**Kick-off: recoil starter for the 70 cm³ chainsaw**

Our saw customers need a hand starter that also closes the fan side of the engine. It goes on new saws and is sold as a spare: 50,000 a year, at a works cost of 9 euros or less, assembled.

**Use**
- One pull of 700 to 850 mm must turn the crankshaft at least three times, one to one. The drive must be ready to catch within the first 50 mm.
- Everyday pulls reach 200 N. A 300 N snatch must break or bend nothing.
- The rope returns by itself, with 4 to 20 N at the grip over the whole stroke.
- Parked, the grip leaves 25 mm for gloved fingers.
- Nothing may touch the running engine.
- Cooling air must get in; a 6 mm rod must not.
- Users aim the tree's fall along a line square to the guide bar. The brand needs its own colour.
- Outdoors, -30 to 70 °C, with dust, oil and wet.
- Mass 0.5 kg at most. It may stand out 45 mm from the crankcase.

**The saw's side** (mm from the crankshaft axis: x rearward, y up)
- Flat face from x = -76 to 120 and from y = -81 to 63, with ears round the screws.
- M5 flange screws, 11.8 across the flange, at (-30.5, -77), (-41, 68.5) and (80, 64). The first two have 8 mm dowel sleeves.
- Fan wheel 115 across. Its inner teeth have radial driving faces at radii of 28 to 33, up to 12 above the crankcase face, and sloping backs.
- The crankshaft turns anticlockwise seen from outside. The starter's axis must lie within 0.3 of it.

**Our works**
We cast and mould small engine parts. We can't melt metals that burn in air. Assembly is by hand at one bench, so no one should have to handle a loose, wound-up spring inside the housing.

# The design

## What a 300 N snatch does inside

Heights are measured from the crankcase face. The rope leaves the full drum at a radius of 41 mm, so the worst torque is 300 N × 0.041 m = 12.3 N·m. The fan wheel's teeth take it at a radius of about 30 mm: 12.3 / 0.030 = 410 N. These two forces size the drive, the post and the post's seat.

The other hard limit is depth. Grid, rewind spring, rope and drive must share 45 mm.

## Stacking it into 45 mm

| Question | Chosen | Alternative | Why it loses |
|---|---|---|---|
| How the rope winds | Flat spiral in a 4.5 mm groove | Turns side by side | Even three turns of 4 mm rope need 12 mm; the depth grows from 39.5 to 47 mm |
| Where the spring goes | In its own case, outward of the rotor | Inside the drum | The drum's radius grows from 27 to 37 mm. Even for three turns the rope then starts at 49 mm, and the torque rises to 14.7 N·m |
| What catches the teeth | A pawl steered out by a friction clip | A pawl sprung outward | It would ride on the teeth whenever the engine runs |
| How many pawls | One | Two | They would share the load, but the second needs its own steering track; the cost aim decides |
| Cover material | Aluminium A380 | Magnesium; glass-filled polyamide | Magnesium is lighter, but we can't melt it. Polyamide creeps round a pressed-in post and swells with damp, while the nearer dowel is 80 mm from the axis |

From the crankcase outward, the order is clip, washer, rotor with its pawl, spring case, cover. The badge's face is the highest point, at 39.5 mm.

## Rope, turns and stroke

The drum's radius is 27 mm. Seven half-turns of rope lie at mean radii from 29.0 to 41.1 mm, which add up to 245.6 mm. The stroke is π × 245.6 = 771 mm for 3.5 turns. The outermost rope reaches 43.1 mm, inside a 45 mm rim. Eleven ribs hang from the cover about 2 mm outside that rim and keep slack rope in the groove.

The outlet leans 4° to meet the rope as it leaves the full drum. By the end of the pull the rope arrives about 10° off that line, so it runs through a brass bush rounded at both ends.

## A pawl that is out only while pulling

The pawl pivots in the rotor, 15 mm from the axis. Its peg runs between the legs of a wire clip that grips a groove in the post. Friction holds the clip back as the rotor starts, and the legs steer the pawl out. This takes 55° of rotor travel: 0.964 rad × 41.1 mm = 40 mm of rope. On the return the other leg folds the pawl inside the hub's 26 mm radius.

The same clip retains the rotor, so one bent wire does the work of retainer, brake and cam.

The tooth force acts 30 - 15 × cos 21° = 16 mm from the pivot, which gives 410 × 16 = 6.6 N·m. The pivot can't hold that moment, since the pawl turns on it. The pawl's shoulder therefore bears on a backing in the rotor, up to 9.3 mm out: 6600 / 9.3 = about 710 N. I set the backing's design load at 780 N. A block ties this backing to the pivot's boss and the hub's rim, with a 1.2 mm radius at its root and a pad behind it.

## The post and its seat

The rope pulls 5.5 mm from the boss face and the tooth about 14.4 mm from it. If both act the same way, the moment is 300 × 5.5 + 410 × 14.4 = 7.6 N·m. At the 8 mm root this gives 7600 / 50.3 = 150 MPa, modest for case-hardening steel. The cover's boss is 16 mm across, and ten ribs under the badge brace its foot.

## A spring that never sits loose

The strip is 0.5 × 6 mm and about 2.4 m long. Parked, it lies in 16 turns. Wound solid from an inside radius of 13.9 mm, it makes (24.0 - 13.9) / 0.5 = about 20.2. That leaves 4.2 turns for a travel of 3.5.

It is wound into a moulded case at the bench, and the case is then screwed into the cover. The wound spring is thus never handled inside the housing, and the case shields it from dust.

## Air in, fingers out

The grid's slots are 13.7 × 5 mm, at pitches of 16 and 6.8 mm. Over the rotor and the rope's way they are blind, since the roof of the spring's pocket lies there. The grid is 3.8 mm deep: at 4.5 mm the cover would weigh about 13 g more, and the whole starter 507 g. An air guide closes the gap between cover and fan, except in the 128° sector round the rope's outlet. A raised rib above and below the badge, in line with its centre and square to the guide bar, is the sight line.

## Pieces and how 50,000 a year are made

| Piece | Material | Process | What it asks of the shape |
|---|---|---|---|
| Fan cover | Aluminium A380 | Die-cast with four slides; seats drilled and reamed in one jig; powder-coated | 2.2 mm walls, draft, one pull along the post |
| Badge | ASA | Moulded in colour, heat-staked | Slender hollow studs |
| Post | 16MnCr5 | Turned, knurled, case-hardened, ground, blackened | Shoulder, lead-in chamfers |
| Rope bush | Brass C260 | Cold-formed, tumbled, flared in place | Straight tail before flaring |
| Rewind spring | Spring steel | Hooked and coiled from hardened strip, stress-relieved, oiled | Hook radii above four thicknesses |
| Spring case | PA6-GF30 | Moulded | Thin, even cup |
| Rope rotor | PA66+PA6I/6T-GF50, a partly aromatic polyamide | Moulded, two slides for the groove; bore reamed | Cored hub, ribs |
| Pawl | PA6-GF30 | Moulded | Cored blade, one pull |
| Spring clip | Stainless 301 | Bent from wire | One plane |
| Grip | PA6 | Moulded, one slide | Cored from the top |
| Air guide | PA6-GF30 | Moulded | Latches open from below |

Bought: 1 m of 4 mm braided polyester rope, a 10 × 16 × 1 mm shim washer and two M3 × 6 thread-rolling screws.

## Putting it together

1. Press in the post, flare the bush in place and stake the badge.
2. Wind the spring into its case and screw the case in.
3. Wind the rope onto the rotor. Slide the rotor onto the greased post and turn it until the spring's hook drops into the arbor's gap.
4. Add pawl, washer and clip.
5. Thread the rope through bush and grip, and knot it.
6. Catch the rope in the rim's notch and turn the rotor to preload the spring.
7. Snap in the air guide.

## Check against the brief

| Target | Verdict |
|---|---|
| Pull 700 to 850 mm, three turns, 1:1 | Stroke and ratio met: 771 mm, 1:1. The three turns stay open: 3.5 turns, less 0.15 turn to swing the pawl out and up to one tooth pitch, leave 3.01 with three evenly spaced teeth and 3.10 with four. The saw's maker must tell us the count; fewer than three would need a smaller drum with more turns |
| Ready within 50 mm | Travel met: 40 mm. The clip's grip on the greased post isn't worked out yet; it must be set against the pawl's drag, then tried cold and oily |
| 300 N without damage | To be tested hot. Estimated peak tension is 96 MPa at the backing's root. Damp PA6-GF30 bears 110 at 23 °C but only about 80 at 70 °C, so the rotor is of a partly aromatic polyamide with 50% glass. Damp and at 70 °C this typically keeps about 120 MPa: 96 / 120 = 80% of its strength. It costs more and weighs 7 g more. Before release the chosen grade's damp strength at 70 °C must be confirmed and the rotor pull-tested hot. The edge of the pawl's shoulder will bed in slightly |
| Everyday 200 N | To be tested in fatigue |
| Return force 4 to 20 N | To be tested; estimate 4.7 to 11.2 N |
| 25 mm for fingers | Met: about 32 mm at the tightest place |
| Clear of the running engine | Met once the pawl has folded: 1 mm from pad to teeth, less 0.3 mm of axis error and 0.05 mm of bearing play |
| Stops a 6 mm rod | Met: slots 5.0 mm wide, 5.3 at their uphill ends |
| Cooling air | To be tested on the engine |
| Sight line, brand colour | Met: raised rib, coloured badge |
| -30 to 70 °C, dust, oil, wet | To be tested |
| Axis within 0.3 mm | To be tested; the dowel seats have a position tolerance of 0.1 mm |
| 45 mm depth | Met: 39.5 mm |
| 0.5 kg | To be tested; the estimate is about 495 g, with hardly any margin. The shallow grid makes up for the rotor's heavier compound. If the first parts weigh over 500 g, the cover must lose metal |
| 9 euros | Not costed; pieces, bought parts and bench time must be priced before release. One pawl, the three-job clip and the moulded rotor serve it |

Two trade-offs are mine. Aluminium uses up the whole mass allowance. A single plastic pawl puts the drive's hardest load on one backing, which is the first place to look in a pull test.

design.py (build123d, millimetres) builds the pieces and their assembly, and ends with product, the parts list, where each made piece names the folder of its shop programs. Its other words: bodies: what moves as one, the first standing still; joins: how the copies of a body hold; joints: a tree, each at 0 in the pose drawn; holds_by: the pair that keeps a setting, or hand, or load; flexible: thin and springy; stops: copies that meet at the end of a range; loops: pins that close a linkage; couples: gears, screws, belts and cables; springs: their two ends; cables: drawn only; order: each copy with the way it comes from, and how far; show: about six seconds of the product at work; stands: false if it is held, hung or bolted down; mounted: what a wall, door or bench holds; set: formed after fitting; comes_out: pulls right out; along: threaded on before the wire is fixed; part_of: the larger machine; in_place: wound, tied or threaded where it sits; yearly: how many are made in a year; spec: the ratings, loads, sizes and flows of such a product; tolerances: datums, sizes and fits that matter, by piece.

FILE: design.py
"""Fan cover with recoil starter for a chainsaw. It lies on its rim; the post stands on the z axis."""
from functools import cache
from math import acos, asin, atan2, copysign, cos, degrees, hypot, pi, radians, sin, sqrt, tan

from build123d import *


wall, wall_draft, core_draft = 2.2, 2, 3
crown_r, crown_z, crown_slope = 36, 37, 10
cones = [((0, 0), crown_r, crown_z, crown_slope), ((30, -5), 77, 34.8, 23)]  # top and front end: axis, a radius, its height, slope
rim_corners = [((-21.5, -80.8), 14), ((112, -71.7), 36), ((116.5, 56), 16), ((-50, 63), 22)]  # place, radius
rim_front, rim_rear = (-76, -3), (120, 5)  # the two ends are arcs through these
shoulder_r, front_blend = 9, 60
column_pitch, row_pitch, first_row_y, columns, rows = 16, 6.8, 56.4, range(-4, 7), range(19)
slot_l, slot_w, slot_r, grid_depth, blind_depth = 13.7, 5, 0.7, 3.8, 1.7
grid_outline = [(-22, -71), (80, -71), (80, -64), (92, -64), (105, -50), (110, -39), (112, -15), (112, 20), (109, 44), (106, 51.5),
                (57, 53), (57, 46.2), (32, 46.2), (32, 53), (16, 53), (16, 56.5), (-22, 58), (-22, 53), (-27, 53), (-32, 46.2),
                (-47, 46.2), (-54, 39), (-62, 23), (-66, 9), (-67, -6), (-65, -21), (-60, -35), (-52, -47), (-38, -62.6), (-30, -62.6)]
roof_outline = [(48, -22), (48, 48), (-16, 48), (-16, 46.2), (-27, 39.4), (-32, 32.6), (-32, 25.8), (-37, 25.8), (-41, 19), (-48, 19),
                (-48, -15), (-42, -15), (-38, -26), (-28, -37), (-16, -43), (0, -47), (16, -43), (32, -34), (37, -22)]  # the slots over it are blind
ring_r, ring_z, seat_z = 36.7, 39, 37.5
sight_r, sight_sunk, sight_ends = 1.4, 0.4, (-77, 58.4)
outlet_angle, outlet_x, outlet_y, rope_z = -4, 40.7, 69.5, 18  # the seat of the rope bush
tower_r, tower_edge, tower_blend, tower_wall = 13.8, 3.5, 2.5, 2.5
socket_d, socket_depth, socket_floor, socket_draft = 13.2, 3.5, 2, 6  # takes the foot of the grip
screw_hole, scoop_sunk = 6.6, 1.6  # the holes' mouths; they narrow downward to suit the saw's M5 flange screws
dowel_d, dowel_depth = 8, 6  # H7 seats under the first two lugs: the crankcase's dowel sleeves centre the post on the crankshaft
lugs = [  # hole, height, outline, tip radius, scoop for the screw's head
    ((-30.5, -77), 12, [(-52.5, -54), (-41.2, -73), (-40.5, -86.5), (-16, -78.5), (-16, -65)], 4.5, [(-52, -65), (-25, -71.5), (-23, -92), (-52, -92)]),
    ((-41, 68.5), 16, [(-4, 50), (-4, 59.5), (-44, 77.5), (-58, 47), (-45, 45)], 6.5, [(-68, 48), (-35, 57), (-22, 80), (-68, 80)]),
    ((80, 64), 6, [(94, 48), (94, 55), (80, 74.5), (66, 56), (66, 48)], 6, None)]  # third lug
latches = [((50, -76), 4), ((76, 57.7), 178), ((-75.8, -3), -88)]  # place on the rim, angle
window_w, window_h, sill = 13.5, 4.2, 13
relief, relief_h = [(-16, -84), (76, -78), (76, -70), (-16, -76)], 1  # the long wall stands clear of the crankcase
ledges = [((-68, -35), -65), ((15, -78), 4), ((86, -72), 15), ((119, -20), 85), ((98, 56), 178)]  # seats of the air guide
ceiling_z, boss_z, boss_r, boss_foot_r, ribs, rib_t = 31, 23.5, 8, 11, 10, 2.5
guard_r, guard_z, guard_t, guard_l, guard_side_l = 47, 14, 1.4, 6, 22  # ribs round the rotor keep a slack rope in its groove

# Badge
badge_r, badge_t = 34.5, 2
stud_x, stud_d, stud_bore, stud_head_d, stud_head_h = 20, 4, 2, 6.5, 1

# Grip
arm_left, arm_right, arm_y, peak_x, grip_top = -33, 50, 39, 3, (54.5, 58.3, 51.5)  # top at the left end, the peak and the right end
grip_mid_t, grip_end_t, grip_wall, finger_r, top_round, end_round = 19, 16, 2.5, 4, 1.4, 1.2
foot_d, foot_l = 12.8, 3  # in the tower's socket
waist_d, waist_y, swell_d, swell_y = 10.4, 29, 16, 36  # the stem
neck_y, neck_w, neck_top_w, neck_r = 34.5, 11, 28, 6  # where the head dips to meet it
knot_room = [(34, 8.6, 8.6, 4), (37.5, 14, 12.6, 3.5), (42, 21.8, 13.6, 1.5), (60, 22.5, 14.2, 1.5)]  # y, width, thickness, corner
rope_bore, grip_ribs, grip_rib_t = 5, (-12, 12, 30), 1.5

# Rope and bush
rope_d, rope_half_turns, rope_bend_r, knot_d = 4, 7, 4.5, 8
bush_d, bush_hole, bush_bore, bush_head_d, bush_lip, throat_round, flare_d, flare_h = 8, 8.15, 5.2, 11.5, 1.2, 1.5, 10, 1.2

# Post, washer and rotor
bore_d, bore_play, end_play, washer_d, washer_t = 10, 0.1, 0.35, 16, 1  # the journal is greased
post_end_z, root_d, root_l, root_tight, groove_d, groove_w = 2.6, 8, 13.5, 0.02, 8, 1.5  # the root's fine knurl cuts its own grooves in the boss
rotor_r, drum_r, drum_wall, rope_groove, rotor_wall, notch_w = 45, 27, 3, 4.5, 2.5, 5
hub_r, hub_z, hub_ribs, hub_rib_t, seat_wall = 26, 6.2, (60, 100, 140, 220, 270, 320), 1.6, 2.4
sleeve_r, sleeve_z, arbor_r, arbor_wall, arbor_gap, arbor_lead, mould_draft = 7.2, 6.9, 13.4, 2.8, 50, 1, 0.6

# Pawl and clip, for a fan wheel of the saw whose teeth have radial faces at a radius of 28 to 33
pivot_x, pivot_l, heel_r, pawl_h, pawl_wall, pawl_play, seat_round = 15, 7.7, 4, 5.8, 2.4, 0.15, 1.2
tip_r, tip_angle, back_l = 32.5, 21, 15  # swung out, the pawl's driving face lies along this radius of the rotor, flat on the tooth
back_angle, back_round, pad_r, pad_arc, pad_foot = 45, 4, 27, 35, 0.6  # its rounded shoulder bears square on the backing, behind which a pad thickens the hub's rim
pawl_core, core_x, core_l, core_w = [(6, -1), (4.3, -5.5), (8, -7.3), (14.5, -6)], 23, 7, 2.8  # pockets in the blade and under the backing
pawl_folded, pawl_swing, stop_l, peg_at, peg_d, peg_h = 115, 60, 11.8, 6, 3, 2.6
wire_d, track_half, kink_r, knee_r, neck_angle, jaw_angle, mouth_angle = 1.4, 2.4, 2.1, 4.5, -25, 120, 30
track_spare = 1.1  # the loaded pawl gives, and carries its peg further along the track
park_angle = -2  # the folded pawl's peg parks in the clip's knee, just past the track's dead centre, where it can't turn the clip

# Rewind spring and its case
strip_t, strip_w, coil_inner_r, coil_step, coil_half_turns, hook_r, tail_l = 0.5, 6, 14.1, 0.63, 32, 2.3, 22
case_r, case_wall, case_floor, case_z, case_h, case_hole_r, anchor_d, hook_angle = 35.2, 1.5, 1.2, 23.5, 7.3, 15.5, 3.6, 45
ear_y, ear_w, ear_t, ear_hole = 40.5, 7.5, 1.5, 3.6  # two ears, screwed to the cover
screw_d, screw_l, screw_head_d, screw_head_h, pilot_d = 3, 6, 5.6, 2.4, 2.7  # DIN 7500 C, rolls its own thread

throat_r, throat_h, throat_flare, guide_from, guide_to = 59, 7, 3, 168, 40
guide_z, guide_t, guide_gap, guide_lead, latch_play, tab_w, tab_root, tab_t, barb = 1, 1.8, 0.6, 1, 0.3, 12.8, 1.2, 0.95, 0.7

# Worked out from the sizes above
outlet = Rot(Z=outlet_angle) * Pos(outlet_x, outlet_y, rope_z)
web_z, flange_z = rope_z + rope_groove / 2, rope_z - rope_groove / 2
post_d, pawl_seat_z, pocket_z = bore_d - bore_play, flange_z - rotor_wall, case_z + screw_head_h + ear_t
ears, pilot_depth, taper_l = [(0, ear_y), (0, -ear_y)], screw_l - ear_t + 0.5, socket_floor + 0.5
clip_z = sleeve_z - washer_t - wire_d / 2
pawl_place, pawl_out = (Pos(pivot_x, 0) * Rot(Z=pawl_folded - a) for a in (0, pawl_swing))
backing = pawl_out * Rot(Z=-back_angle)
pawl_tip = (pawl_out.inverse() * Rot(Z=tip_angle) * Pos(tip_r, 0)).position
face_angle = pawl_folded - pawl_swing - tip_angle  # of the driving face to the pawl's length
peg_in, peg_out = ((place * Pos(peg_at, 0)).position for place in (pawl_place, pawl_out))
track_r, track_angle = peg_in.length * cos(radians(park_angle)), degrees(atan2(peg_in.Y, peg_in.X)) - park_angle  # its point nearest the post
out_angle = degrees(acos(track_r / peg_out.length))
clip_lag = track_angle + out_angle - degrees(atan2(peg_out.Y, peg_out.X))  # the rotor turns so far before the pawl is out
coil_outer_r = coil_inner_r + (coil_half_turns - 1) * coil_step
spring_z = ceiling_z - strip_w - 0.15
spring_place = Pos(Z=spring_z + strip_w / 2) * Rot(Z=hook_angle)
outer_hook, inner_hook = Vector(coil_outer_r + coil_step / 2 - hook_r, -tail_l), Vector(coil_inner_r - coil_step / 2 - hook_r, 0)
anchor = outer_hook.rotate(Axis.Z, hook_angle)
rope_radii = [drum_r + (k + 1) * (rope_d / 2 + 0.02) for k in range(rope_half_turns)]
rotor_travel, stroke = 180 * rope_half_turns, round(pi * sum(rope_radii))
knot_x, knot_y = drum_wall - drum_r + knot_d / 2 + 0.3, bush_lip + knot_room[0][0] + 3  # in the rotor, in the grip
latch_face = wall + latch_play + sill * tan(radians(wall_draft))  # so far inside the rim
UP = (Align.CENTER, Align.CENTER, Align.MIN)


def slope(angle):
    return tan(radians(angle))


def drafted(outline, z0, z1, angle):
    """A prism that has the outline at z0 and narrows by the angle toward z1."""
    with BuildPart() as prism:
        extrude(Pos(Z=z0) * outline, abs(z1 - z0), dir=(0, 0, z1 - z0))
        draft(prism.faces().filter_by(Plane.XY, reverse=True), Plane((0, 0, z0), z_dir=(0, 0, z1 - z0)), angle)
    return prism.part


def polygon(corners, radius=0):
    with BuildSketch() as plan:
        Polygon(*corners, align=None)
        if radius:
            fillet(plan.vertices(), radius)
    return plan.sketch


def bent(start, heading, steps):
    """A flat path of straights (length) and bends (angle, radius); a positive angle turns left."""
    at, way = Vector(start), Vector(1, 0).rotate(Axis.Z, heading)
    with BuildLine() as path:
        for step in steps:
            edge = JernArc(at, way, step[1], step[0]) if isinstance(step, tuple) else Line(at, at + way * step)
            at, way = edge @ 1, edge % 1
    return path.wire()


def rim_outline(inset):
    (a, _), (b, _), (c, _), (d, _) = rim_corners
    with BuildSketch() as plan:
        with BuildLine():
            Line(a, b)
            ThreePointArc(b, rim_rear, c)
            Line(c, d)
            ThreePointArc(d, rim_front, a)
        make_face()
        for corner, radius in rim_corners:
            fillet(plan.vertices().sort_by_distance((*corner, 0))[0], radius)
        if inset:
            offset(amount=-inset)
    return plan.sketch


def case_outline(grow):
    """Round the spring's coils, with a lobe for its outer hook."""
    way, coil_r, lobe_r = anchor.normalized(), case_r + grow, case_r - outer_hook.X + grow
    spread = degrees(acos((coil_r - lobe_r) / anchor.length))
    left, right = way.rotate(Axis.Z, spread), way.rotate(Axis.Z, -spread)
    with BuildSketch() as outline:
        with BuildLine():
            coils = ThreePointArc(left * coil_r, way * -coil_r, right * coil_r)
            lobe = ThreePointArc(anchor + right * lobe_r, anchor + way * lobe_r, anchor + left * lobe_r)
            Line(coils @ 1, lobe @ 0)
            Line(lobe @ 1, coils @ 0)
        make_face()
    return outline.sketch


def on_top(x, y):
    """That point of the cover's top."""
    return Vector(x, y, min(z - (hypot(x - cx, y - cy) - r) * slope(angle) for (cx, cy), r, z, angle in cones))


def top_cone(centre, r, z, angle, drop):
    return Pos(*centre, -1) * Rot(Z=55) * Solid.make_cone(r + (z + 1 - drop) / slope(angle), r - 2 / slope(angle), z + 3 - drop)


def dome(inset=0, drop=0):
    """Drafted wall, conical top and round shoulder; inset and drop give the inside."""
    with BuildPart() as form:
        add(drafted(rim_outline(inset), 0, ring_z + 5, wall_draft))
        for cone in cones:
            add(top_cone(*cone, drop), mode=Mode.INTERSECT)
        top, front = (f for f in form.faces().filter_by(GeomType.CONE) if f.bounding_box().min.Z > 1)
        fillet([e for e in top.edges() if e in front.edges()], front_blend)
        walls = [f for f in form.faces() if f.bounding_box().min.Z < 1]
        fillet([e for f in walls for e in f.edges() if e.bounding_box().min.Z > 1], shoulder_r - inset)
    return form.part


def tower(inset=0, start=-26, end=socket_depth):
    """The arched bay that carries the rope's outlet."""
    r, lean = tower_r - inset, radians(wall_draft)
    side, foot = (r * cos(lean), r * sin(lean)), (r / cos(lean) + rope_z * tan(lean), -rope_z)
    with BuildPart() as bay:
        with BuildSketch(Plane.XZ.offset(-start)):
            with BuildLine():
                ThreePointArc(side, (0, r), (-side[0], side[1]))
                Polyline(side, foot, (-foot[0], foot[1]), (-side[0], side[1]))
            make_face()
        extrude(amount=-35)
        split(bisect_by=Plane((0, end, 0), z_dir=(0, cos(lean), sin(lean))), keep=Keep.BOTTOM)
        fillet(bay.faces().sort_by(Axis.Y)[-1].edges().sort_by(Axis.Z)[1:], tower_edge - inset)
    return outlet * bay.part


def felling_sight(end_y):
    """The raised rib in line with the badge's centre, which runs out on the shoulder."""
    start, corner = (on_top(0, y) - (0, 0, sight_sunk) for y in (copysign(badge_r, end_y), end_y))
    with BuildPart() as rib:
        with BuildLine():
            FilletPolyline(start, corner, corner - (0, 0, shoulder_r), radius=shoulder_r - 1)
        with BuildSketch(Plane(start, x_dir=(1, 0, 0), z_dir=corner - start)):
            Circle(sight_r)
        sweep()
    return rib.part


def lug(height, corners, corner_r, inset=0):
    """An ear for one of the saw's screws; inset, the hollow under it."""
    with BuildSketch() as plan:
        Polygon(*corners, align=None)
        for corner, radius in (corners[2], corner_r), (corners[1], 8):
            fillet(plan.vertices().sort_by_distance((*corner, 0))[0], radius)
        if inset:
            offset(amount=-inset, kind=Kind.INTERSECTION)
    with BuildPart() as ear:
        add(drafted(plan.sketch, 0, height - inset, core_draft if inset else wall_draft))
        if not inset:
            fillet(ear.faces().sort_by(Axis.Z)[-1].edges(), 1.2)
    return ear.part


@cache
def cover_body():
    """The cover's outer form, still solid."""
    with BuildPart() as body:
        add(dome())
        add(tower())
        fillet([e for e in body.edges(Select.NEW) if e.center().Z > 1], tower_blend)
        for _, height, _, _, scoop in lugs[:2]:
            add(drafted(polygon(scoop, 5), height - scoop_sunk, ring_z, -core_draft), mode=Mode.SUBTRACT)
            fillet([e for e in body.edges(Select.NEW) if e.center().Z > height - scoop_sunk + 0.1], 1.5)
        add([*map(felling_sight, sight_ends), *(lug(height, corners, r) for _, height, corners, r, _ in lugs)])
        with BuildPart() as ring:
            with Locations((0, 0, ceiling_z)):
                Cone(ring_r + 0.4, ring_r, ring_z - ceiling_z, align=UP)
            fillet(ring.edges().sort_by(Axis.Z)[-1], 0.8)
        with Locations((0, 0, seat_z)):
            Cone(badge_r + 0.25, badge_r + 0.4, 3, align=UP, mode=Mode.SUBTRACT)
    return body.part


def rope_guard():
    """Ribs that hang from the grid's long bars close round the rotor, and leave the rope's way free."""
    with BuildSketch() as plan:
        for x in (i * column_pitch for i in range(-2, 3)):
            y = sqrt(guard_r ** 2 - x ** 2) + guard_l / 2
            with Locations([(x, -y), (x, y)] if x < drum_r else (x, -y)):
                SlotOverall(guard_l, guard_t, rotation=90)
        with GridLocations(2 * guard_r + guard_t, 0, 2, 1):
            SlotOverall(guard_side_l, guard_t, rotation=90)
    return [drafted(rib, guard_z, ceiling_z, -wall_draft) for rib in plan.faces()]


@cache
def cover_room():
    """The hollow inside, less the wall of the spring's pocket, the bosses, the rope's guard and the ledges."""
    with BuildSketch() as bays:  # between the ribs under the badge
        Circle(badge_r - 0.5)
        Circle(boss_foot_r, mode=Mode.SUBTRACT)
        with PolarLocations(badge_r / 2, ribs, 180 / ribs):
            Rectangle(badge_r, rib_t, mode=Mode.SUBTRACT)
        fillet(bays.vertices(), 1.8)
    with BuildPart() as ribbed:
        add([drafted(bay, ceiling_z, seat_z - wall, core_draft + 1) for bay in bays.faces()])
        fillet(ribbed.edges().group_by(Axis.Z)[-1], 0.8)
    with BuildSketch() as ledge:
        RectangleRounded(2, 11, 0.8)
    with BuildPart() as fittings:
        add(drafted(case_outline(case_wall + 2.3), pocket_z, ceiling_z, -core_draft))
        with Locations(*ears), Locations((0, 0, pocket_z)):
            Cone(ear_w / 2 - 0.5, ear_w / 2 - 0.3, ceiling_z - pocket_z, align=UP)
        add(drafted(case_outline(case_wall + 0.5), pocket_z, ceiling_z, core_draft), mode=Mode.SUBTRACT)
        with Locations((0, 0, boss_z)):
            Cone(boss_r, boss_r + 0.4, ceiling_z - boss_z, align=UP)
        add(rope_guard())
        add([Location(*place) * drafted(ledge.sketch, guide_z + guide_t, ceiling_z, -wall_draft) for place in ledges])
        for hole, height, _, _, scoop in lugs:
            with Locations(hole):
                Cone(screw_hole / 2 + 2.6, screw_hole / 2 + 3.2, height, align=UP)
            if scoop:  # the wall behind the scoop
                with BuildSketch(mode=Mode.PRIVATE) as bulge:
                    offset(polygon(scoop, 5), wall)
                add(drafted(bulge.sketch, height - scoop_sunk - wall, ring_z, -core_draft))
    with BuildPart() as room:
        add(dome(wall, grid_depth))
        split(bisect_by=Plane.XY.offset(ceiling_z), keep=Keep.BOTTOM)
        add([tower(tower_wall, -18, -socket_floor), *(lug(height, corners, r, wall) for _, height, corners, r, _ in lugs[:2])])
        add(ribbed.part)
        add(fittings.part, mode=Mode.SUBTRACT)
    return room.part


def rim_relief():
    return drafted(polygon(relief), 0, relief_h, 10)


def screw_holes():
    """Cored from above, for the saw's screws."""
    return [Pos(*hole) * Solid.make_cone(screw_hole / 2 - height * slope(core_draft), screw_hole / 2, height) for hole, height, *_ in lugs]


def stud_holes():
    """Cored from below, for the badge's studs."""
    return [Pos(x, 0, seat_z - wall) * Solid.make_cone(stud_d / 2 + 0.45, stud_d / 2 + 0.3, wall) for x in (stud_x, -stud_x)]


def drilled(d, depth):
    """A blind hole upward from z = 0, with the point of a 118 degree drill."""
    with BuildPart() as hole:
        with BuildSketch(Plane.XZ):
            Polygon((0, 0), (d / 2, 0), (d / 2, depth), (0, depth + d / 2 / slope(118 / 2)), align=None)
        revolve(axis=Axis.Z)
    return hole.part


@cache
def cover_slots():
    """The grid: open slots, and blind ones over the rotor and the rope."""
    lead = 3.5
    x, y, r = (size + lead * slope(core_draft) for size in (slot_l / 2, slot_w / 2, slot_r))
    slot, long_slot = (drafted(polygon([(-x - more, -y), (x, -y), (x, y), (-x - more, y)], r), lead, -11, core_draft) for more in (0, 6))
    grid = [Pos(on_top((i + 0.5) * column_pitch, first_row_y - j * row_pitch)) * (long_slot if i == columns[0] else slot) for i in columns for j in rows]
    with BuildPart() as roof:
        add(drafted(polygon(roof_outline), crown_z, 8, -core_draft))
        add(top_cone(*cones[0], blind_depth), mode=Mode.INTERSECT)
        with Locations((0, 0, ceiling_z)):
            Cone(ring_r + 1, ring_r + 0.4, 12, align=UP)
    with BuildPart() as field:
        add(drafted(polygon(grid_outline), ring_z + 2, 8, core_draft))
        add(roof.part, mode=Mode.SUBTRACT)
    return [s for s in (Compound(grid) & field.part).solids() if s.volume > 70]


def cover_windows(out=1):
    """The windows for the air guide's latches, from inside the wall to so far outside it."""
    with BuildSketch() as opening:
        Rectangle(window_w, window_h)
    window = Rot(X=90) * drafted(opening.sketch, -wall - 2, out, -core_draft)
    return [Location(place, 90 * round(angle / 90)) * Pos(Z=sill + window_h / 2) * window for place, angle in latches]


def cover_outlet(out=1):
    """The socket for the grip and the hole for the bush, to so far outside the tower."""
    with BuildPart() as hole:
        Cone(socket_d / 2, socket_d / 2 + (socket_depth + out) * slope(socket_draft), socket_depth + out, align=UP)
        with Locations((0, 0, -taper_l)):
            Cone(bush_hole / 2, bush_hole / 2 + taper_l * slope(socket_draft), taper_l, align=UP)
    return outlet * Rot(X=-90) * hole.part


def make_fan_cover():
    body, hollows = cover_body(), [cover_room(), *screw_holes(), *stud_holes(), rim_relief(), cover_outlet(), *cover_windows()]
    with BuildPart() as cover:
        add(body)
        add(hollows, mode=Mode.SUBTRACT)
        with Locations((0, 0, boss_z)):
            Cylinder(root_d / 2, seat_z - boss_z, align=UP, mode=Mode.SUBTRACT)
        add([Pos(*hole) * drilled(dowel_d, dowel_depth) for hole, *_ in lugs[:2]], mode=Mode.SUBTRACT)
        add([Pos(*ear, pocket_z) * drilled(pilot_d, pilot_depth) for ear in ears], mode=Mode.SUBTRACT)
        add(cover_slots(), mode=Mode.SUBTRACT)
    return cover.part


def make_badge(staked=True):
    """A disc with two hollow studs, whose ends are rolled over inside the cover."""
    rolled_l = stud_head_h * (stud_head_d ** 2 - stud_bore ** 2) / (stud_d ** 2 - stud_bore ** 2)
    length = wall + (stud_head_h if staked else rolled_l)
    lean = length * slope(mould_draft)
    with BuildPart() as badge:
        Cylinder(badge_r, badge_t, align=UP)
        fillet(badge.edges().sort_by(Axis.Z)[-1], 0.8)
        with GridLocations(2 * stud_x, 0, 2, 1), Locations((0, 0, -length)):
            Cone(stud_d / 2 - lean, stud_d / 2, length, align=UP)
            if staked:
                Cylinder(stud_head_d / 2, stud_head_h, align=UP)
            Cone(stud_bore / 2 + lean, stud_bore / 2, length, align=UP, mode=Mode.SUBTRACT)
    return badge.part


def grip_plan(inset=0):
    """The head seen along the rope: thickest over the stem."""
    left, right = arm_left + inset, arm_right - inset
    with BuildSketch() as plan:
        with BuildLine():
            end, mid = grip_end_t / 2 - inset, grip_mid_t / 2 - inset
            for side in 1, -1:
                ThreePointArc((left, side * (end + 0.5)), (peak_x, side * mid), (right, side * end))
            Line((left, end + 0.5), (left, -end - 0.5))
            Line((right, end), (right, -end))
        make_face()
    return plan.sketch

def grip_hollow():
    """Pockets in the arms, the knot's room and the rope's bore."""
    with BuildSketch() as pockets:
        add(grip_plan(grip_wall))
        with Locations(*((x, 0) for x in grip_ribs)):
            Rectangle(grip_rib_t, grip_mid_t, mode=Mode.SUBTRACT)
        Rectangle(grip_ribs[1] - grip_ribs[0], grip_mid_t, mode=Mode.SUBTRACT)
        fillet(pockets.vertices(), 1.2)
    with BuildPart() as hollow:
        add([Rot(X=-90) * drafted(face, knot_room[-1][0], arm_y + grip_wall, 1) for face in pockets.faces()])
        fillet(hollow.edges().group_by(Axis.Y)[0], 0.8)
        for y, width, thickness, corner in knot_room:
            with BuildSketch(Plane.XZ.offset(-y)):
                RectangleRounded(width, thickness, corner)
        loft(ruled=True)
        Cone(rope_bore / 2 - 0.15, rope_bore / 2 + 0.15, knot_room[0][0], rotation=(-90, 0, 0), align=UP)
    return hollow.part


def make_grip():
    """The foot of the stem is the origin, and the rope runs along y."""
    left, peak, right = (arm_left + 1, grip_top[0]), (peak_x, grip_top[1]), (arm_right - 1, grip_top[2])
    with BuildSketch() as side:
        with BuildLine():
            under = FilletPolyline((arm_left + 0.2, arm_y), (-neck_top_w / 2, arm_y), (-neck_w / 2, neck_y), (neck_w / 2, neck_y),
                                   (neck_top_w / 2, arm_y), (arm_right - 0.2, arm_y), radius=neck_r)
            Line(left, under @ 0)
            Line(under @ 1, right)
            RadiusArc(right, peak, -250)
            RadiusArc(peak, left, -400)
        make_face()
        fillet(side.vertices().sort_by(Axis.Y)[-1], 30)
    with BuildPart() as grip:
        add(drafted(side.sketch, 0, grip_mid_t, 4))
        extrude(Plane.XZ * grip_plan(), -60, mode=Mode.INTERSECT)
        fillet([e for e in grip.edges() if e.bounding_box().max.Y < arm_y + 2 and e.center().Z > grip_end_t / 2 - 1], finger_r)
        fillet([e for e in grip.edges() if e.center().Y > grip_top[2] - 1 and e.center().Z > grip_end_t / 2 - 1], top_round)
        left_end, *_, right_end = grip.faces().sort_by(Axis.X)
        fillet([e for e in left_end.edges() + right_end.edges() if e.center().Z > 0.1], end_round)
        mirror(about=Plane.XY)
        with BuildSketch():
            with BuildLine():
                stem = Polyline((swell_d / 2, swell_y), (0, swell_y), (0, 0), (foot_d / 2, 0), (foot_d / 2, foot_l))
                TangentArc((waist_d / 2, waist_y), stem @ 0, tangent=(0, 1))
                TangentArc((waist_d / 2, waist_y), stem @ 1, tangent=(0, -1))
            make_face()
        revolve(axis=Axis.Y)
        add(grip_hollow(), mode=Mode.SUBTRACT)
    return grip.part


def make_rope_bush(flared=True):
    """An eyelet whose taper seats in the tower's coated hole; its straight tail is flared tight onto the leaning wall. Its seat is the origin."""
    bore, shank, head = bush_bore / 2, bush_d / 2, bush_head_d / 2
    straight_l = flare_h * (flare_d ** 2 - bush_bore ** 2) / (bush_d ** 2 - bush_bore ** 2) - 0.3
    end = -socket_floor - (flare_h if flared else straight_l)
    with BuildPart() as bush:
        if flared:
            with Locations((0, 0, end)):
                Cylinder(flare_d / 2, 2 * flare_h, align=UP)
            fillet(bush.edges().sort_by(Axis.Z)[0], 0.5)
            split(bisect_by=Plane((0, 0, -socket_floor), z_dir=(0, -slope(wall_draft), 1)), keep=Keep.BOTTOM)
        with BuildSketch(Plane.XZ):
            Polygon((0, end), (shank, end), (shank, -taper_l), (shank + taper_l * slope(socket_draft), 0), (head, 0), (head, bush_lip), (0, bush_lip), align=None)
        revolve(axis=Axis.Z)
        fillet(bush.edges().filter_by(GeomType.CIRCLE).sort_by(Axis.Z)[-1], 0.3)
        Hole(bore)
        tail, mouth = bush.edges(Select.LAST).filter_by(GeomType.CIRCLE).group_by(SortBy.RADIUS)[0].sort_by(Axis.Z)
        fillet(mouth, throat_round)
        if flared:
            fillet(tail, flare_h)
    return bush.part


def make_post():
    """The shoulder is the origin; the knurled root points up."""
    groove_z, end_z = clip_z - wire_d / 2 - boss_z, post_end_z - boss_z
    with BuildPart() as post:
        with BuildSketch(Plane.XZ) as section:
            Polygon((0, end_z), (post_d / 2, end_z), (post_d / 2, 0), ((root_d + root_tight) / 2, 0), ((root_d + root_tight) / 2, root_l), (0, root_l), align=None)
            chamfer([v for v in section.vertices() if v.X > 0 and v.Y != 0], 0.6)
            with Locations((groove_d / 2, groove_z)):
                Rectangle(post_d, groove_w, align=Align.MIN, mode=Mode.SUBTRACT)
        revolve(axis=Axis.Z)
    return post.part


def make_washer():
    with BuildPart() as washer:
        Cylinder(washer_d / 2, washer_t, align=UP)
        Hole(bore_d / 2)
    return washer.part


def rope_hole():
    """Through the drum's wall; its flanks are rounded to the rope's bend, and make a funnel for threading."""
    half, knot_side, mouth = rope_d / 2 + 0.3, drum_wall - drum_r + 0.4, 0.4 - drum_r
    flank = [(knot_side, half), (mouth, half), (mouth, 1.5 * rope_d), (mouth - 2, 1.5 * rope_d)]
    with BuildPart() as hole:
        with BuildSketch(Plane.XY.offset(rope_z)) as plan:
            Polygon(*flank, *((x, -y) for x, y in reversed(flank)), align=None)
            fillet(plan.vertices().sort_by_distance((mouth, 0, 0))[:2], rope_bend_r - rope_d / 2)
        extrude(amount=rope_groove / 2 - 0.1, both=True)
    return hole.part


def backing_core():
    """From the spring's side, between the pivot's boss and the drum; it leaves the seat its floor."""
    with BuildSketch() as plan, Locations((core_x, 0)):
        SlotOverall(core_l, core_w, rotation=90)
    return drafted(plan.sketch, web_z + rotor_wall, flange_z, 1)


def make_rope_rotor():
    bore, lean, flare = bore_d / 2, (web_z - hub_z) * slope(mould_draft), (rotor_r - drum_r) * slope(0.9)
    with BuildSketch() as cores:
        Circle(drum_r - drum_wall)
        Circle(sleeve_r, mode=Mode.SUBTRACT)
        with Locations(*(Rot(Z=a) * Pos(drum_r / 2, 0) for a in hub_ribs)):
            Rectangle(drum_r, hub_rib_t, mode=Mode.SUBTRACT)
        Rectangle(pivot_x, seat_wall, align=(Align.MIN, Align.CENTER), mode=Mode.SUBTRACT)
        with Locations((pivot_x, 0)):  # the pivot's boss, and the block that backs the pawl and ties the boss to the hub's rim
            Circle(heel_r + seat_wall, mode=Mode.SUBTRACT)
            Rectangle(drum_r, 2 * (heel_r + seat_wall), align=(Align.MIN, Align.CENTER), mode=Mode.SUBTRACT)
        fillet(cores.vertices(), 0.7)
    with BuildSketch() as ring:
        SlotArc(Edge.make_circle(arbor_r - arbor_wall / 2, start_angle=arbor_gap, end_angle=361.5), arbor_wall, rotation=hook_angle)
    with BuildPart() as arbor:  # an open ring: its chamfer enters the spring's eye, and the hook drops into the gap
        add(drafted(ring.sketch, web_z + rotor_wall, ceiling_z - 0.8, mould_draft))
        chamfer(arbor.edges().group_by(Axis.Z)[-1], arbor_lead)
    seat = [(backing * Pos(x, -heel_r)).position for x in (0, 2 * tip_r)]
    seat += [(pawl_place * Pos(x, heel_r)).position for x in (2 * tip_r, 0)]
    with BuildPart() as recess:  # its sides are the pawl's two stops
        add(drafted(polygon(seat), pawl_seat_z, hub_z, -mould_draft))
        fillet(recess.edges().group_by(Axis.Z)[-1], seat_round)
    with BuildPart() as rotor:
        with BuildSketch(Plane.XZ) as section:
            Polygon((bore, sleeve_z), (washer_d / 2 + 0.4, sleeve_z), (washer_d / 2 + 0.5, hub_z), (hub_r - lean / 2, hub_z), (hub_r, pawl_seat_z),
                    (rotor_r, pawl_seat_z), (rotor_r, flange_z - flare), (drum_r, flange_z), (drum_r, web_z), (rotor_r, web_z + flare), (rotor_r, web_z + rotor_wall),
                    (sleeve_r, web_z + rotor_wall), (sleeve_r - 0.1, boss_z - end_play), (bore, boss_z - end_play), align=None)
            fillet([v for v in section.vertices() if v.X in (drum_r, rotor_r) and flange_z - 1 < v.Y < web_z + 1], 0.8)
            chamfer([v for v in section.vertices() if v.X == bore], 0.4)
        revolve(axis=Axis.Z)
        with BuildSketch(Plane.XZ):
            Polygon((hub_r - 1, hub_z), (pad_r - lean / 2, hub_z), (pad_r, pawl_seat_z - pad_foot), (pad_r + pad_foot, pawl_seat_z), (hub_r - 1, pawl_seat_z), align=None)
        revolve(axis=-Axis.Z, revolution_arc=pad_arc)
        add(arbor.part)
        add([drafted(core, hub_z, web_z, mould_draft) for core in cores.faces()], mode=Mode.SUBTRACT)
        add(recess.part, mode=Mode.SUBTRACT)
        with Locations((pivot_x, 0, hub_z)):
            Cone(heel_r + pawl_play + lean / 2, heel_r + pawl_play - lean / 2, web_z - hub_z, align=UP, mode=Mode.SUBTRACT)
        add([rope_hole(), backing_core()], mode=Mode.SUBTRACT)
        with BuildSketch(Plane.XY.offset(pawl_seat_z)), Locations((rotor_r - 1, 0)):  # notch for winding the preload on
            Trapezoid(notch_w + 2, notch_w + 1, 80, rotation=90)
        extrude(amount=rotor_wall, mode=Mode.SUBTRACT)
    return rotor.part


def pawl_pocket():
    """It cores the blade out to an even wall."""
    return drafted(polygon(pawl_core, 1.2), 0, pawl_wall - pawl_h, 2)


def make_pawl():
    """A blade with a slanted driving face, a shoulder for the backing, and a ramp behind its tip for the overrunning teeth.
    The pivot's axis at the blade's top is the origin; the pivot's end limits the end play."""
    shoulder = (Vector(x, -heel_r).rotate(Axis.Z, -back_angle) for x in (0, stop_l))
    face_foot = (pawl_tip.X - (heel_r - pawl_tip.Y) / slope(face_angle), heel_r)
    with BuildSketch() as blade:
        with BuildLine():
            sides = FilletPolyline(*shoulder, (back_l, -2 * heel_r), pawl_tip, face_foot, (0, heel_r), radius=[back_round, 0.6, 0.6, 0.6])
            ThreePointArc(sides @ 1, (-heel_r, 0), sides @ 0)
        make_face()
    lean = pivot_l * slope(mould_draft)
    with BuildPart() as pawl:
        add(drafted(blade.sketch, 0, -pawl_h, mould_draft))
        Cone(heel_r, heel_r - lean, pivot_l, align=UP)
        with Locations((peg_at, 0, -pawl_h - peg_h)):
            Cylinder(peg_d / 2, peg_h, align=UP)
        with Locations((0, 0, -pawl_h)):
            Cone(heel_r / 2, heel_r / 2 - 2 * lean, pawl_h + pivot_l - 2, align=UP, mode=Mode.SUBTRACT)
        add(pawl_pocket(), mode=Mode.SUBTRACT)
    return pawl.part


def clip_bends():
    """The hairpin from tip to tip: jaw, neck, knee and track, round the loop and back."""
    jaw_r = (groove_d + wire_d) / 2
    kink = degrees(asin((track_half + kink_r) / (jaw_r + kink_r)))
    knee, knee_x = 90 - neck_angle, track_r / cos(radians(neck_angle))
    cut = knee_r * slope(knee / 2)
    neck = knee_x - cut - (jaw_r + kink_r) * cos(radians(kink))
    track = track_r * (slope(out_angle) - slope(neck_angle)) - cut + track_spare
    flare = (90 - jaw_angle - mouth_angle, kink_r)
    jaw = [1.5, flare, (jaw_angle - kink, jaw_r), (kink - 90, kink_r), neck]
    start = Vector(jaw_r + kink_r, 0).rotate(Axis.Z, -jaw_angle) + Vector(-1.5, kink_r).rotate(Axis.Z, mouth_angle)
    return start, mouth_angle, [*jaw, (knee, knee_r + track_half), track, (180, track_half), track, (-knee, knee_r - track_half), *jaw[::-1]]


def spring_bends():
    """The strip from its inner hook outward, as it lies with its preload."""
    coils = [(-180, coil_inner_r + k * coil_step) for k in range(coil_half_turns)]
    return inner_hook + (-hook_r, -2), 90, [2, (-180, hook_r), *coils, tail_l, (-185, hook_r), 2]


def make_spring_clip():
    path = bent(*clip_bends())
    with BuildPart() as clip:
        with BuildSketch(Plane(path @ 0, z_dir=path % 0)):
            Circle(wire_d / 2)
        sweep(path=path)
    return clip.part


def make_rewind_spring():
    path = bent(*spring_bends())
    with BuildPart() as spring:
        with BuildSketch(Plane(path @ 0, x_dir=(0, 0, 1), z_dir=path % 0)):
            Rectangle(strip_w, strip_t)
        sweep(path=path)
    return spring.part


def case_hollow():
    """The room for the spring."""
    with BuildPart() as hollow:
        add(drafted(case_outline(0), case_floor, case_h, -mould_draft))
        fillet(hollow.edges().group_by(Axis.Z)[0], 0.4)
    return hollow.part


def make_spring_case():
    """A cassette: the spring's outer hook hangs on its peg, and two ears take the screws."""
    with BuildSketch() as ear:
        SlotCenterToCenter(2 * ear_y, ear_w, rotation=90)
    with BuildPart() as case:
        add([drafted(case_outline(case_wall), screw_head_h, z, mould_draft) for z in (0, case_h)])
        extrude(Pos(Z=screw_head_h) * ear.sketch, ear_t)
        add(case_hollow(), mode=Mode.SUBTRACT)
        with Locations(anchor + (0, 0, case_floor)):
            Cone(anchor_d / 2, anchor_d / 2 - 0.1, case_h - case_floor, align=UP)
        Hole(case_hole_r)
        with Locations(*ears):
            Hole(ear_hole / 2)
    return case.part


def make_case_screw():
    with BuildPart() as screw:
        Cylinder(screw_head_d / 2, screw_head_h, align=UP)
        fillet(screw.edges().sort_by(Axis.Z)[-1], 1.2)
        with Locations((0, 0, -screw_l)):
            Cylinder(screw_d / 2, screw_l, align=UP)
        with BuildSketch(Plane.XY.offset(screw_head_h)):
            RegularPolygon(1.4, 6)
        extrude(amount=-1.2, mode=Mode.SUBTRACT)
    return screw.part


def make_rope():
    """The wound part of the rope, with its knot in the rotor."""
    turn = degrees(asin(rope_bend_r / (rope_radii[0] - rope_bend_r)))
    lead = knot_x + (rope_radii[0] - rope_bend_r) * cos(radians(turn))
    path = bent((knot_x, 0), 180, [lead, (90 + turn, rope_bend_r), (180 - turn, rope_radii[0]), *((180, r) for r in rope_radii[1:])])
    with BuildPart() as rope:
        with BuildSketch(Plane(path @ 0, z_dir=path % 0)):
            Circle(rope_d / 2)
        sweep(path=path)
        with Locations((knot_x, 0, rope_d / 2 + 0.2 - knot_d / 2)):
            Sphere(knot_d / 2)
    return rope.part


def make_grip_knot():
    with BuildPart() as knot:
        Sphere(knot_d / 2)
    return knot.part


def latch_gap():
    """The room under a latch's barb, open downward."""
    with BuildSketch() as plan, Locations((0, latch_face - 4)):
        Rectangle(tab_w, 8)
    return drafted(plan.sketch, sill, guide_z - 1, -core_draft)


def latch():
    """A tab that is thickest at its root, with a barb and a lead-in; the rim is at y = 0."""
    plate_z, tip, top = guide_z + guide_t, latch_face - latch_play - barb, sill + window_h - 0.6
    back = latch_face + (sill - plate_z) * slope(core_draft) + tab_root
    with BuildPart() as tab:
        with BuildSketch(Plane.YZ):
            Polygon((latch_face, guide_z), (back + 1.5, guide_z), (back, plate_z + 0.5), (latch_face + tab_t, sill), (latch_face + tab_t - 0.1, top),
                    (latch_face + 0.2, top), (tip, sill + 0.6), (tip, sill), (latch_face, sill), align=None)
        extrude(amount=tab_w / 2, both=True)
    return tab.part


def make_air_guide():
    """A plate round the fan's intake, with a raised throat and three latches."""
    with BuildSketch() as plate:
        add(rim_outline(wall + guide_gap))
        Circle(throat_r + throat_flare, mode=Mode.SUBTRACT)
        Polygon((0, 0), *(Vector(200, 0).rotate(Axis.Z, a) for a in (guide_to, 90, guide_from)), align=None, mode=Mode.SUBTRACT)
        with Locations(*(hole for hole, *_ in lugs)):
            Circle(screw_hole / 2 + 3.6, mode=Mode.SUBTRACT)
    with BuildPart() as guide:
        extrude(Pos(Z=guide_z) * plate.sketch, guide_t, dir=(0, 0, 1))
        chamfer(guide.edges().group_by(Axis.Z)[-1], guide_lead)
        with BuildSketch(Plane.XZ.rotated((0, 0, guide_from))):
            foot = throat_r + throat_flare
            Polygon((foot, guide_z), (foot + guide_t, guide_z), (foot + guide_t, guide_z + guide_t - 0.2), (throat_r + guide_t, guide_z + throat_h), (throat_r, guide_z + throat_h), align=None)
        revolve(axis=Axis.Z, revolution_arc=360 - guide_from + guide_to)
        with Locations(*(Location(*place) for place in latches)):
            add(latch())
            add(latch_gap(), mode=Mode.SUBTRACT)
    return guide.part


if __name__ == "__main__":
    assembly = Compound(children=[
        Location() * make_fan_cover(),  # Fan cover-1
        Pos(Z=seat_z) * make_badge(),  # Badge-1
        Pos(Z=boss_z) * make_post(),  # Post-1
        outlet * Rot(X=-90) * make_rope_bush(),  # Rope bush-1
        Pos(Z=case_z) * make_spring_case(),  # Spring case-1
        spring_place * make_rewind_spring(),  # Rewind spring-1
        *[Pos(*ear, pocket_z - ear_t) * Rot(X=180) * make_case_screw() for ear in ears],  # Case screw
        Location() * make_rope_rotor(),  # Rope rotor-1
        Pos(Z=rope_z) * make_rope(),  # Rope-1
        Pos(Z=pawl_seat_z - seat_round) * pawl_place * make_pawl(),  # Pawl-1
        Pos(Z=sleeve_z - washer_t) * make_washer(),  # Washer-1
        Pos(Z=clip_z) * Rot(Z=track_angle + neck_angle) * make_spring_clip(),  # Spring clip-1
        outlet * Pos(Y=bush_lip) * make_grip(),  # Grip-1
        outlet * Pos(Y=knot_y) * make_grip_knot(),  # Grip knot-1
        Location() * make_air_guide(),  # Air guide-1
    ])


def along_rope(y):
    return list((outlet * Pos(Y=y)).position)


def heading(angle):
    return [cos(radians(angle)), sin(radians(angle)), 0]


pull_way, down = heading(outlet_angle + 90), [0, 0, -1]
take_up = clip_lag * stroke / rotor_travel  # rope drawn before the pawl is out
product = {
    "name": "Chainsaw recoil starter",
    "yearly": 50000,
    "part_of": "chainsaw",
    "stands": False, "mounted": ["Fan cover-1"],  # screwed to the crankcase
    "pieces": {
        "Fan cover": {"folder": "fan_cover", "material": "aluminium A380", "finish": "#d9dcdf paint"},
        "Badge": {"folder": "badge", "material": "ASA", "finish": "#f2503f plastic", "set": True},
        "Post": {"folder": "post", "material": "case-hardening steel 16MnCr5", "finish": "blackened steel"},
        "Rope bush": {"folder": "rope_bush", "material": "brass C260", "finish": "brass", "set": True},
        "Spring case": {"folder": "spring_case", "material": "PA6-GF30", "finish": "black plastic"},
        "Rewind spring": {"folder": "rewind_spring", "material": "spring steel", "finish": "steel", "flexible": True},
        "Rope rotor": {"folder": "rope_rotor", "material": "PA66+PA6I/6T-GF50", "finish": "black plastic"},
        "Pawl": {"folder": "pawl", "material": "PA6-GF30", "finish": "#d8d2c0 plastic"},
        "Spring clip": {"folder": "spring_clip", "material": "stainless spring steel 301", "finish": "stainless steel", "flexible": True},
        "Grip": {"folder": "grip", "material": "PA6", "finish": "#1d1e24 plastic"},
        "Air guide": {"folder": "air_guide", "material": "PA6-GF30", "finish": "#c4c6c8 plastic"},
        "Washer": {"bought": "DIN 988 shim washer 10 x 16 x 1", "material": "steel", "finish": "steel", "grams": 1},
        "Case screw": {"bought": "DIN 7500 C thread-rolling pan head screw M3x6", "material": "steel", "finish": "zinc steel", "grams": 0.7,
                       "threads": [{"male": True, "d": screw_d, "pitch": -0.5, "from": [0, 0, 0], "to": [0, 0, -screw_l]}]},
        "Rope": {"bought": "braided polyester starter rope 4 mm x 1 m", "material": "polyester cord", "finish": "white fabric", "grams": 11},
        "Grip knot": {"bought": "knot in the starter rope's end", "material": "polyester cord", "finish": "white fabric", "grams": 0.5}},
    "bodies": {"cover": ["Fan cover-1"], "rotor": ["Rope rotor-1", "Rope-1"], "pawl": ["Pawl-1"], "clip": ["Spring clip-1"], "grip": ["Grip-1", "Grip knot-1"]},
    "joins": [["Post-1", "Fan cover-1", "press"], ["Rope bush-1", "Fan cover-1", "stake"], ["Badge-1", "Fan cover-1", "stake"],
              ["Air guide-1", "Fan cover-1", "snap"], ["Rope-1", "Rope rotor-1", "linked"]],
    "joints": [
        # The grip's foot pulls right out of its socket; it then swings freely on the rope, whose knot in the rotor ends the stroke
        {"name": "pull", "type": "slide", "on": "cover", "moves": "grip", "at": along_rope(bush_lip), "axis": pull_way, "range": [0, stroke], "comes_out": True},
        {"name": "rotor", "type": "hinge", "on": "cover", "moves": "rotor", "at": [0, 0, rope_z], "axis": [0, 0, 1], "range": [0, rotor_travel]},
        {"name": "pawl", "type": "hinge", "on": "rotor", "moves": "pawl", "at": [pivot_x, 0, pawl_seat_z], "axis": down},
        # The clip turns on the post, whose friction holds it back until the peg or the pawl meets a stop; it is counted from the rotor
        {"name": "clip", "type": "hinge", "on": "rotor", "moves": "clip", "at": [0, 0, clip_z], "axis": down, "range": [0, clip_lag], "holds_by": ["Spring clip-1", "Post-1"]}],
    "loops": [{"between": ["clip", "pawl"], "type": "slot", "at": [peg_in.X, peg_in.Y, clip_z], "axis": [0, 0, 1], "along": heading(track_angle + 90)}],
    # The rope leaves at a radius of 41 at first and 29 at last; the ratio is the mean
    "couples": [{"follows": "rotor", "drive": "pull", "ratio": rotor_travel / stroke, "cable": True}],
    "stops": [{"joint": "pull", "at": 0, "between": ["Grip-1", "Rope bush-1"]},
              {"joint": "clip", "at": 0, "between": ["Pawl-1", "Spring clip-1"]},
              {"joint": "clip", "at": clip_lag, "between": ["Pawl-1", "Rope rotor-1"]}],
    "springs": [{"copy": "Rewind spring-1", "from": ["cover", list((spring_place * Pos(outer_hook) * Pos(Y=-hook_r)).position)],
                 "to": ["rotor", list((spring_place * Pos(inner_hook) * Pos(Y=hook_r)).position)]}],
    "cables": [{"d": rope_d, "finish": "white fabric", "through": [
        ["rotor", [rope_radii[-1], 0, rope_z], [0, 1, 0]], ["cover", along_rope(-socket_floor), pull_way], ["grip", along_rope(knot_y), pull_way]]}],

    "order": [
        {"put": ["Fan cover-1"]},
        {"put": ["Post-1"], "from": down, "travel": 40},
        {"put": ["Rope bush-1"], "from": pull_way, "travel": 15},
        {"put": ["Badge-1"], "from": [0, 0, 1], "travel": 15},
        {"group": "spring", "steps": [{"put": ["Spring case-1"]}, {"put": ["Rewind spring-1"], "from": [0, 0, 1], "travel": 15}]},
        {"put": ["@spring"], "from": down, "travel": 40},
        {"put": ["Case screw-1", "Case screw-2"], "from": down, "travel": 30},
        {"group": "reel", "steps": [{"put": ["Rope rotor-1"]}, {"put": ["Rope-1"], "in_place": "wound"}]},
        {"put": ["@reel"], "from": down, "travel": 40},
        {"put": ["Pawl-1"], "from": down, "travel": 25},
        {"put": ["Washer-1"], "from": down, "travel": 15},
        {"put": ["Spring clip-1"], "from": down, "travel": 15},
        # The rope is threaded through bush and grip, knotted, and led round in the rotor's notch to preload the spring
        {"put": ["Grip-1"], "from": pull_way, "travel": 30},
        {"put": ["Grip knot-1"], "in_place": "tied"},
        {"put": ["Air guide-1"], "from": down, "travel": 25}],
    "show": [{"move": {"pull": take_up, "clip": clip_lag}, "seconds": 1}, {"move": {"pull": 400, "clip": clip_lag}, "seconds": 1.5},
             {"move": {"pull": 400 - take_up, "clip": 0}, "seconds": 0.7}, {"move": {"pull": 0, "clip": 0}, "seconds": 2.5}],
    "tolerances": {"Fan cover": {"datums": [[rim_rear[0] - wall / 2, rim_rear[1], 0], [0, 0, ceiling_z]],
                                 "features": [{"at": [*hole, dowel_depth / 2], "d": dowel_d, "size": "H7", "position": 0.1} for hole, *_ in lugs[:2]]}},
    "spec": {"rpm": 1200, "use": "held, outdoor", "celsius": [-30, 70],
             "work": [{"drive": "pull", "by": "arm", "out": "rotor", "travel": rotor_travel, "newtons": 6000}],
             "loads": [{"on": "Grip-1", "newtons": 300, "way": pull_way}, {"joint": "rotor", "newton_metres": 12},
                       # That torque at the tooth pries the pawl against its backing; at the stroke's end the knot takes the whole pull
                       {"joint": "pawl", "newton_metres": 7},
                       {"on": "Rope rotor-1", "newtons": 780, "way": heading(pawl_folded - pawl_swing - back_angle - 90), "at": list((backing * Pos(stop_l - 2.5, -heel_r, pawl_seat_z - 3)).position)},
                       {"on": "Rope rotor-1", "newtons": 300, "way": heading(180), "at": [drum_wall - drum_r, 0, rope_z]}]},
}
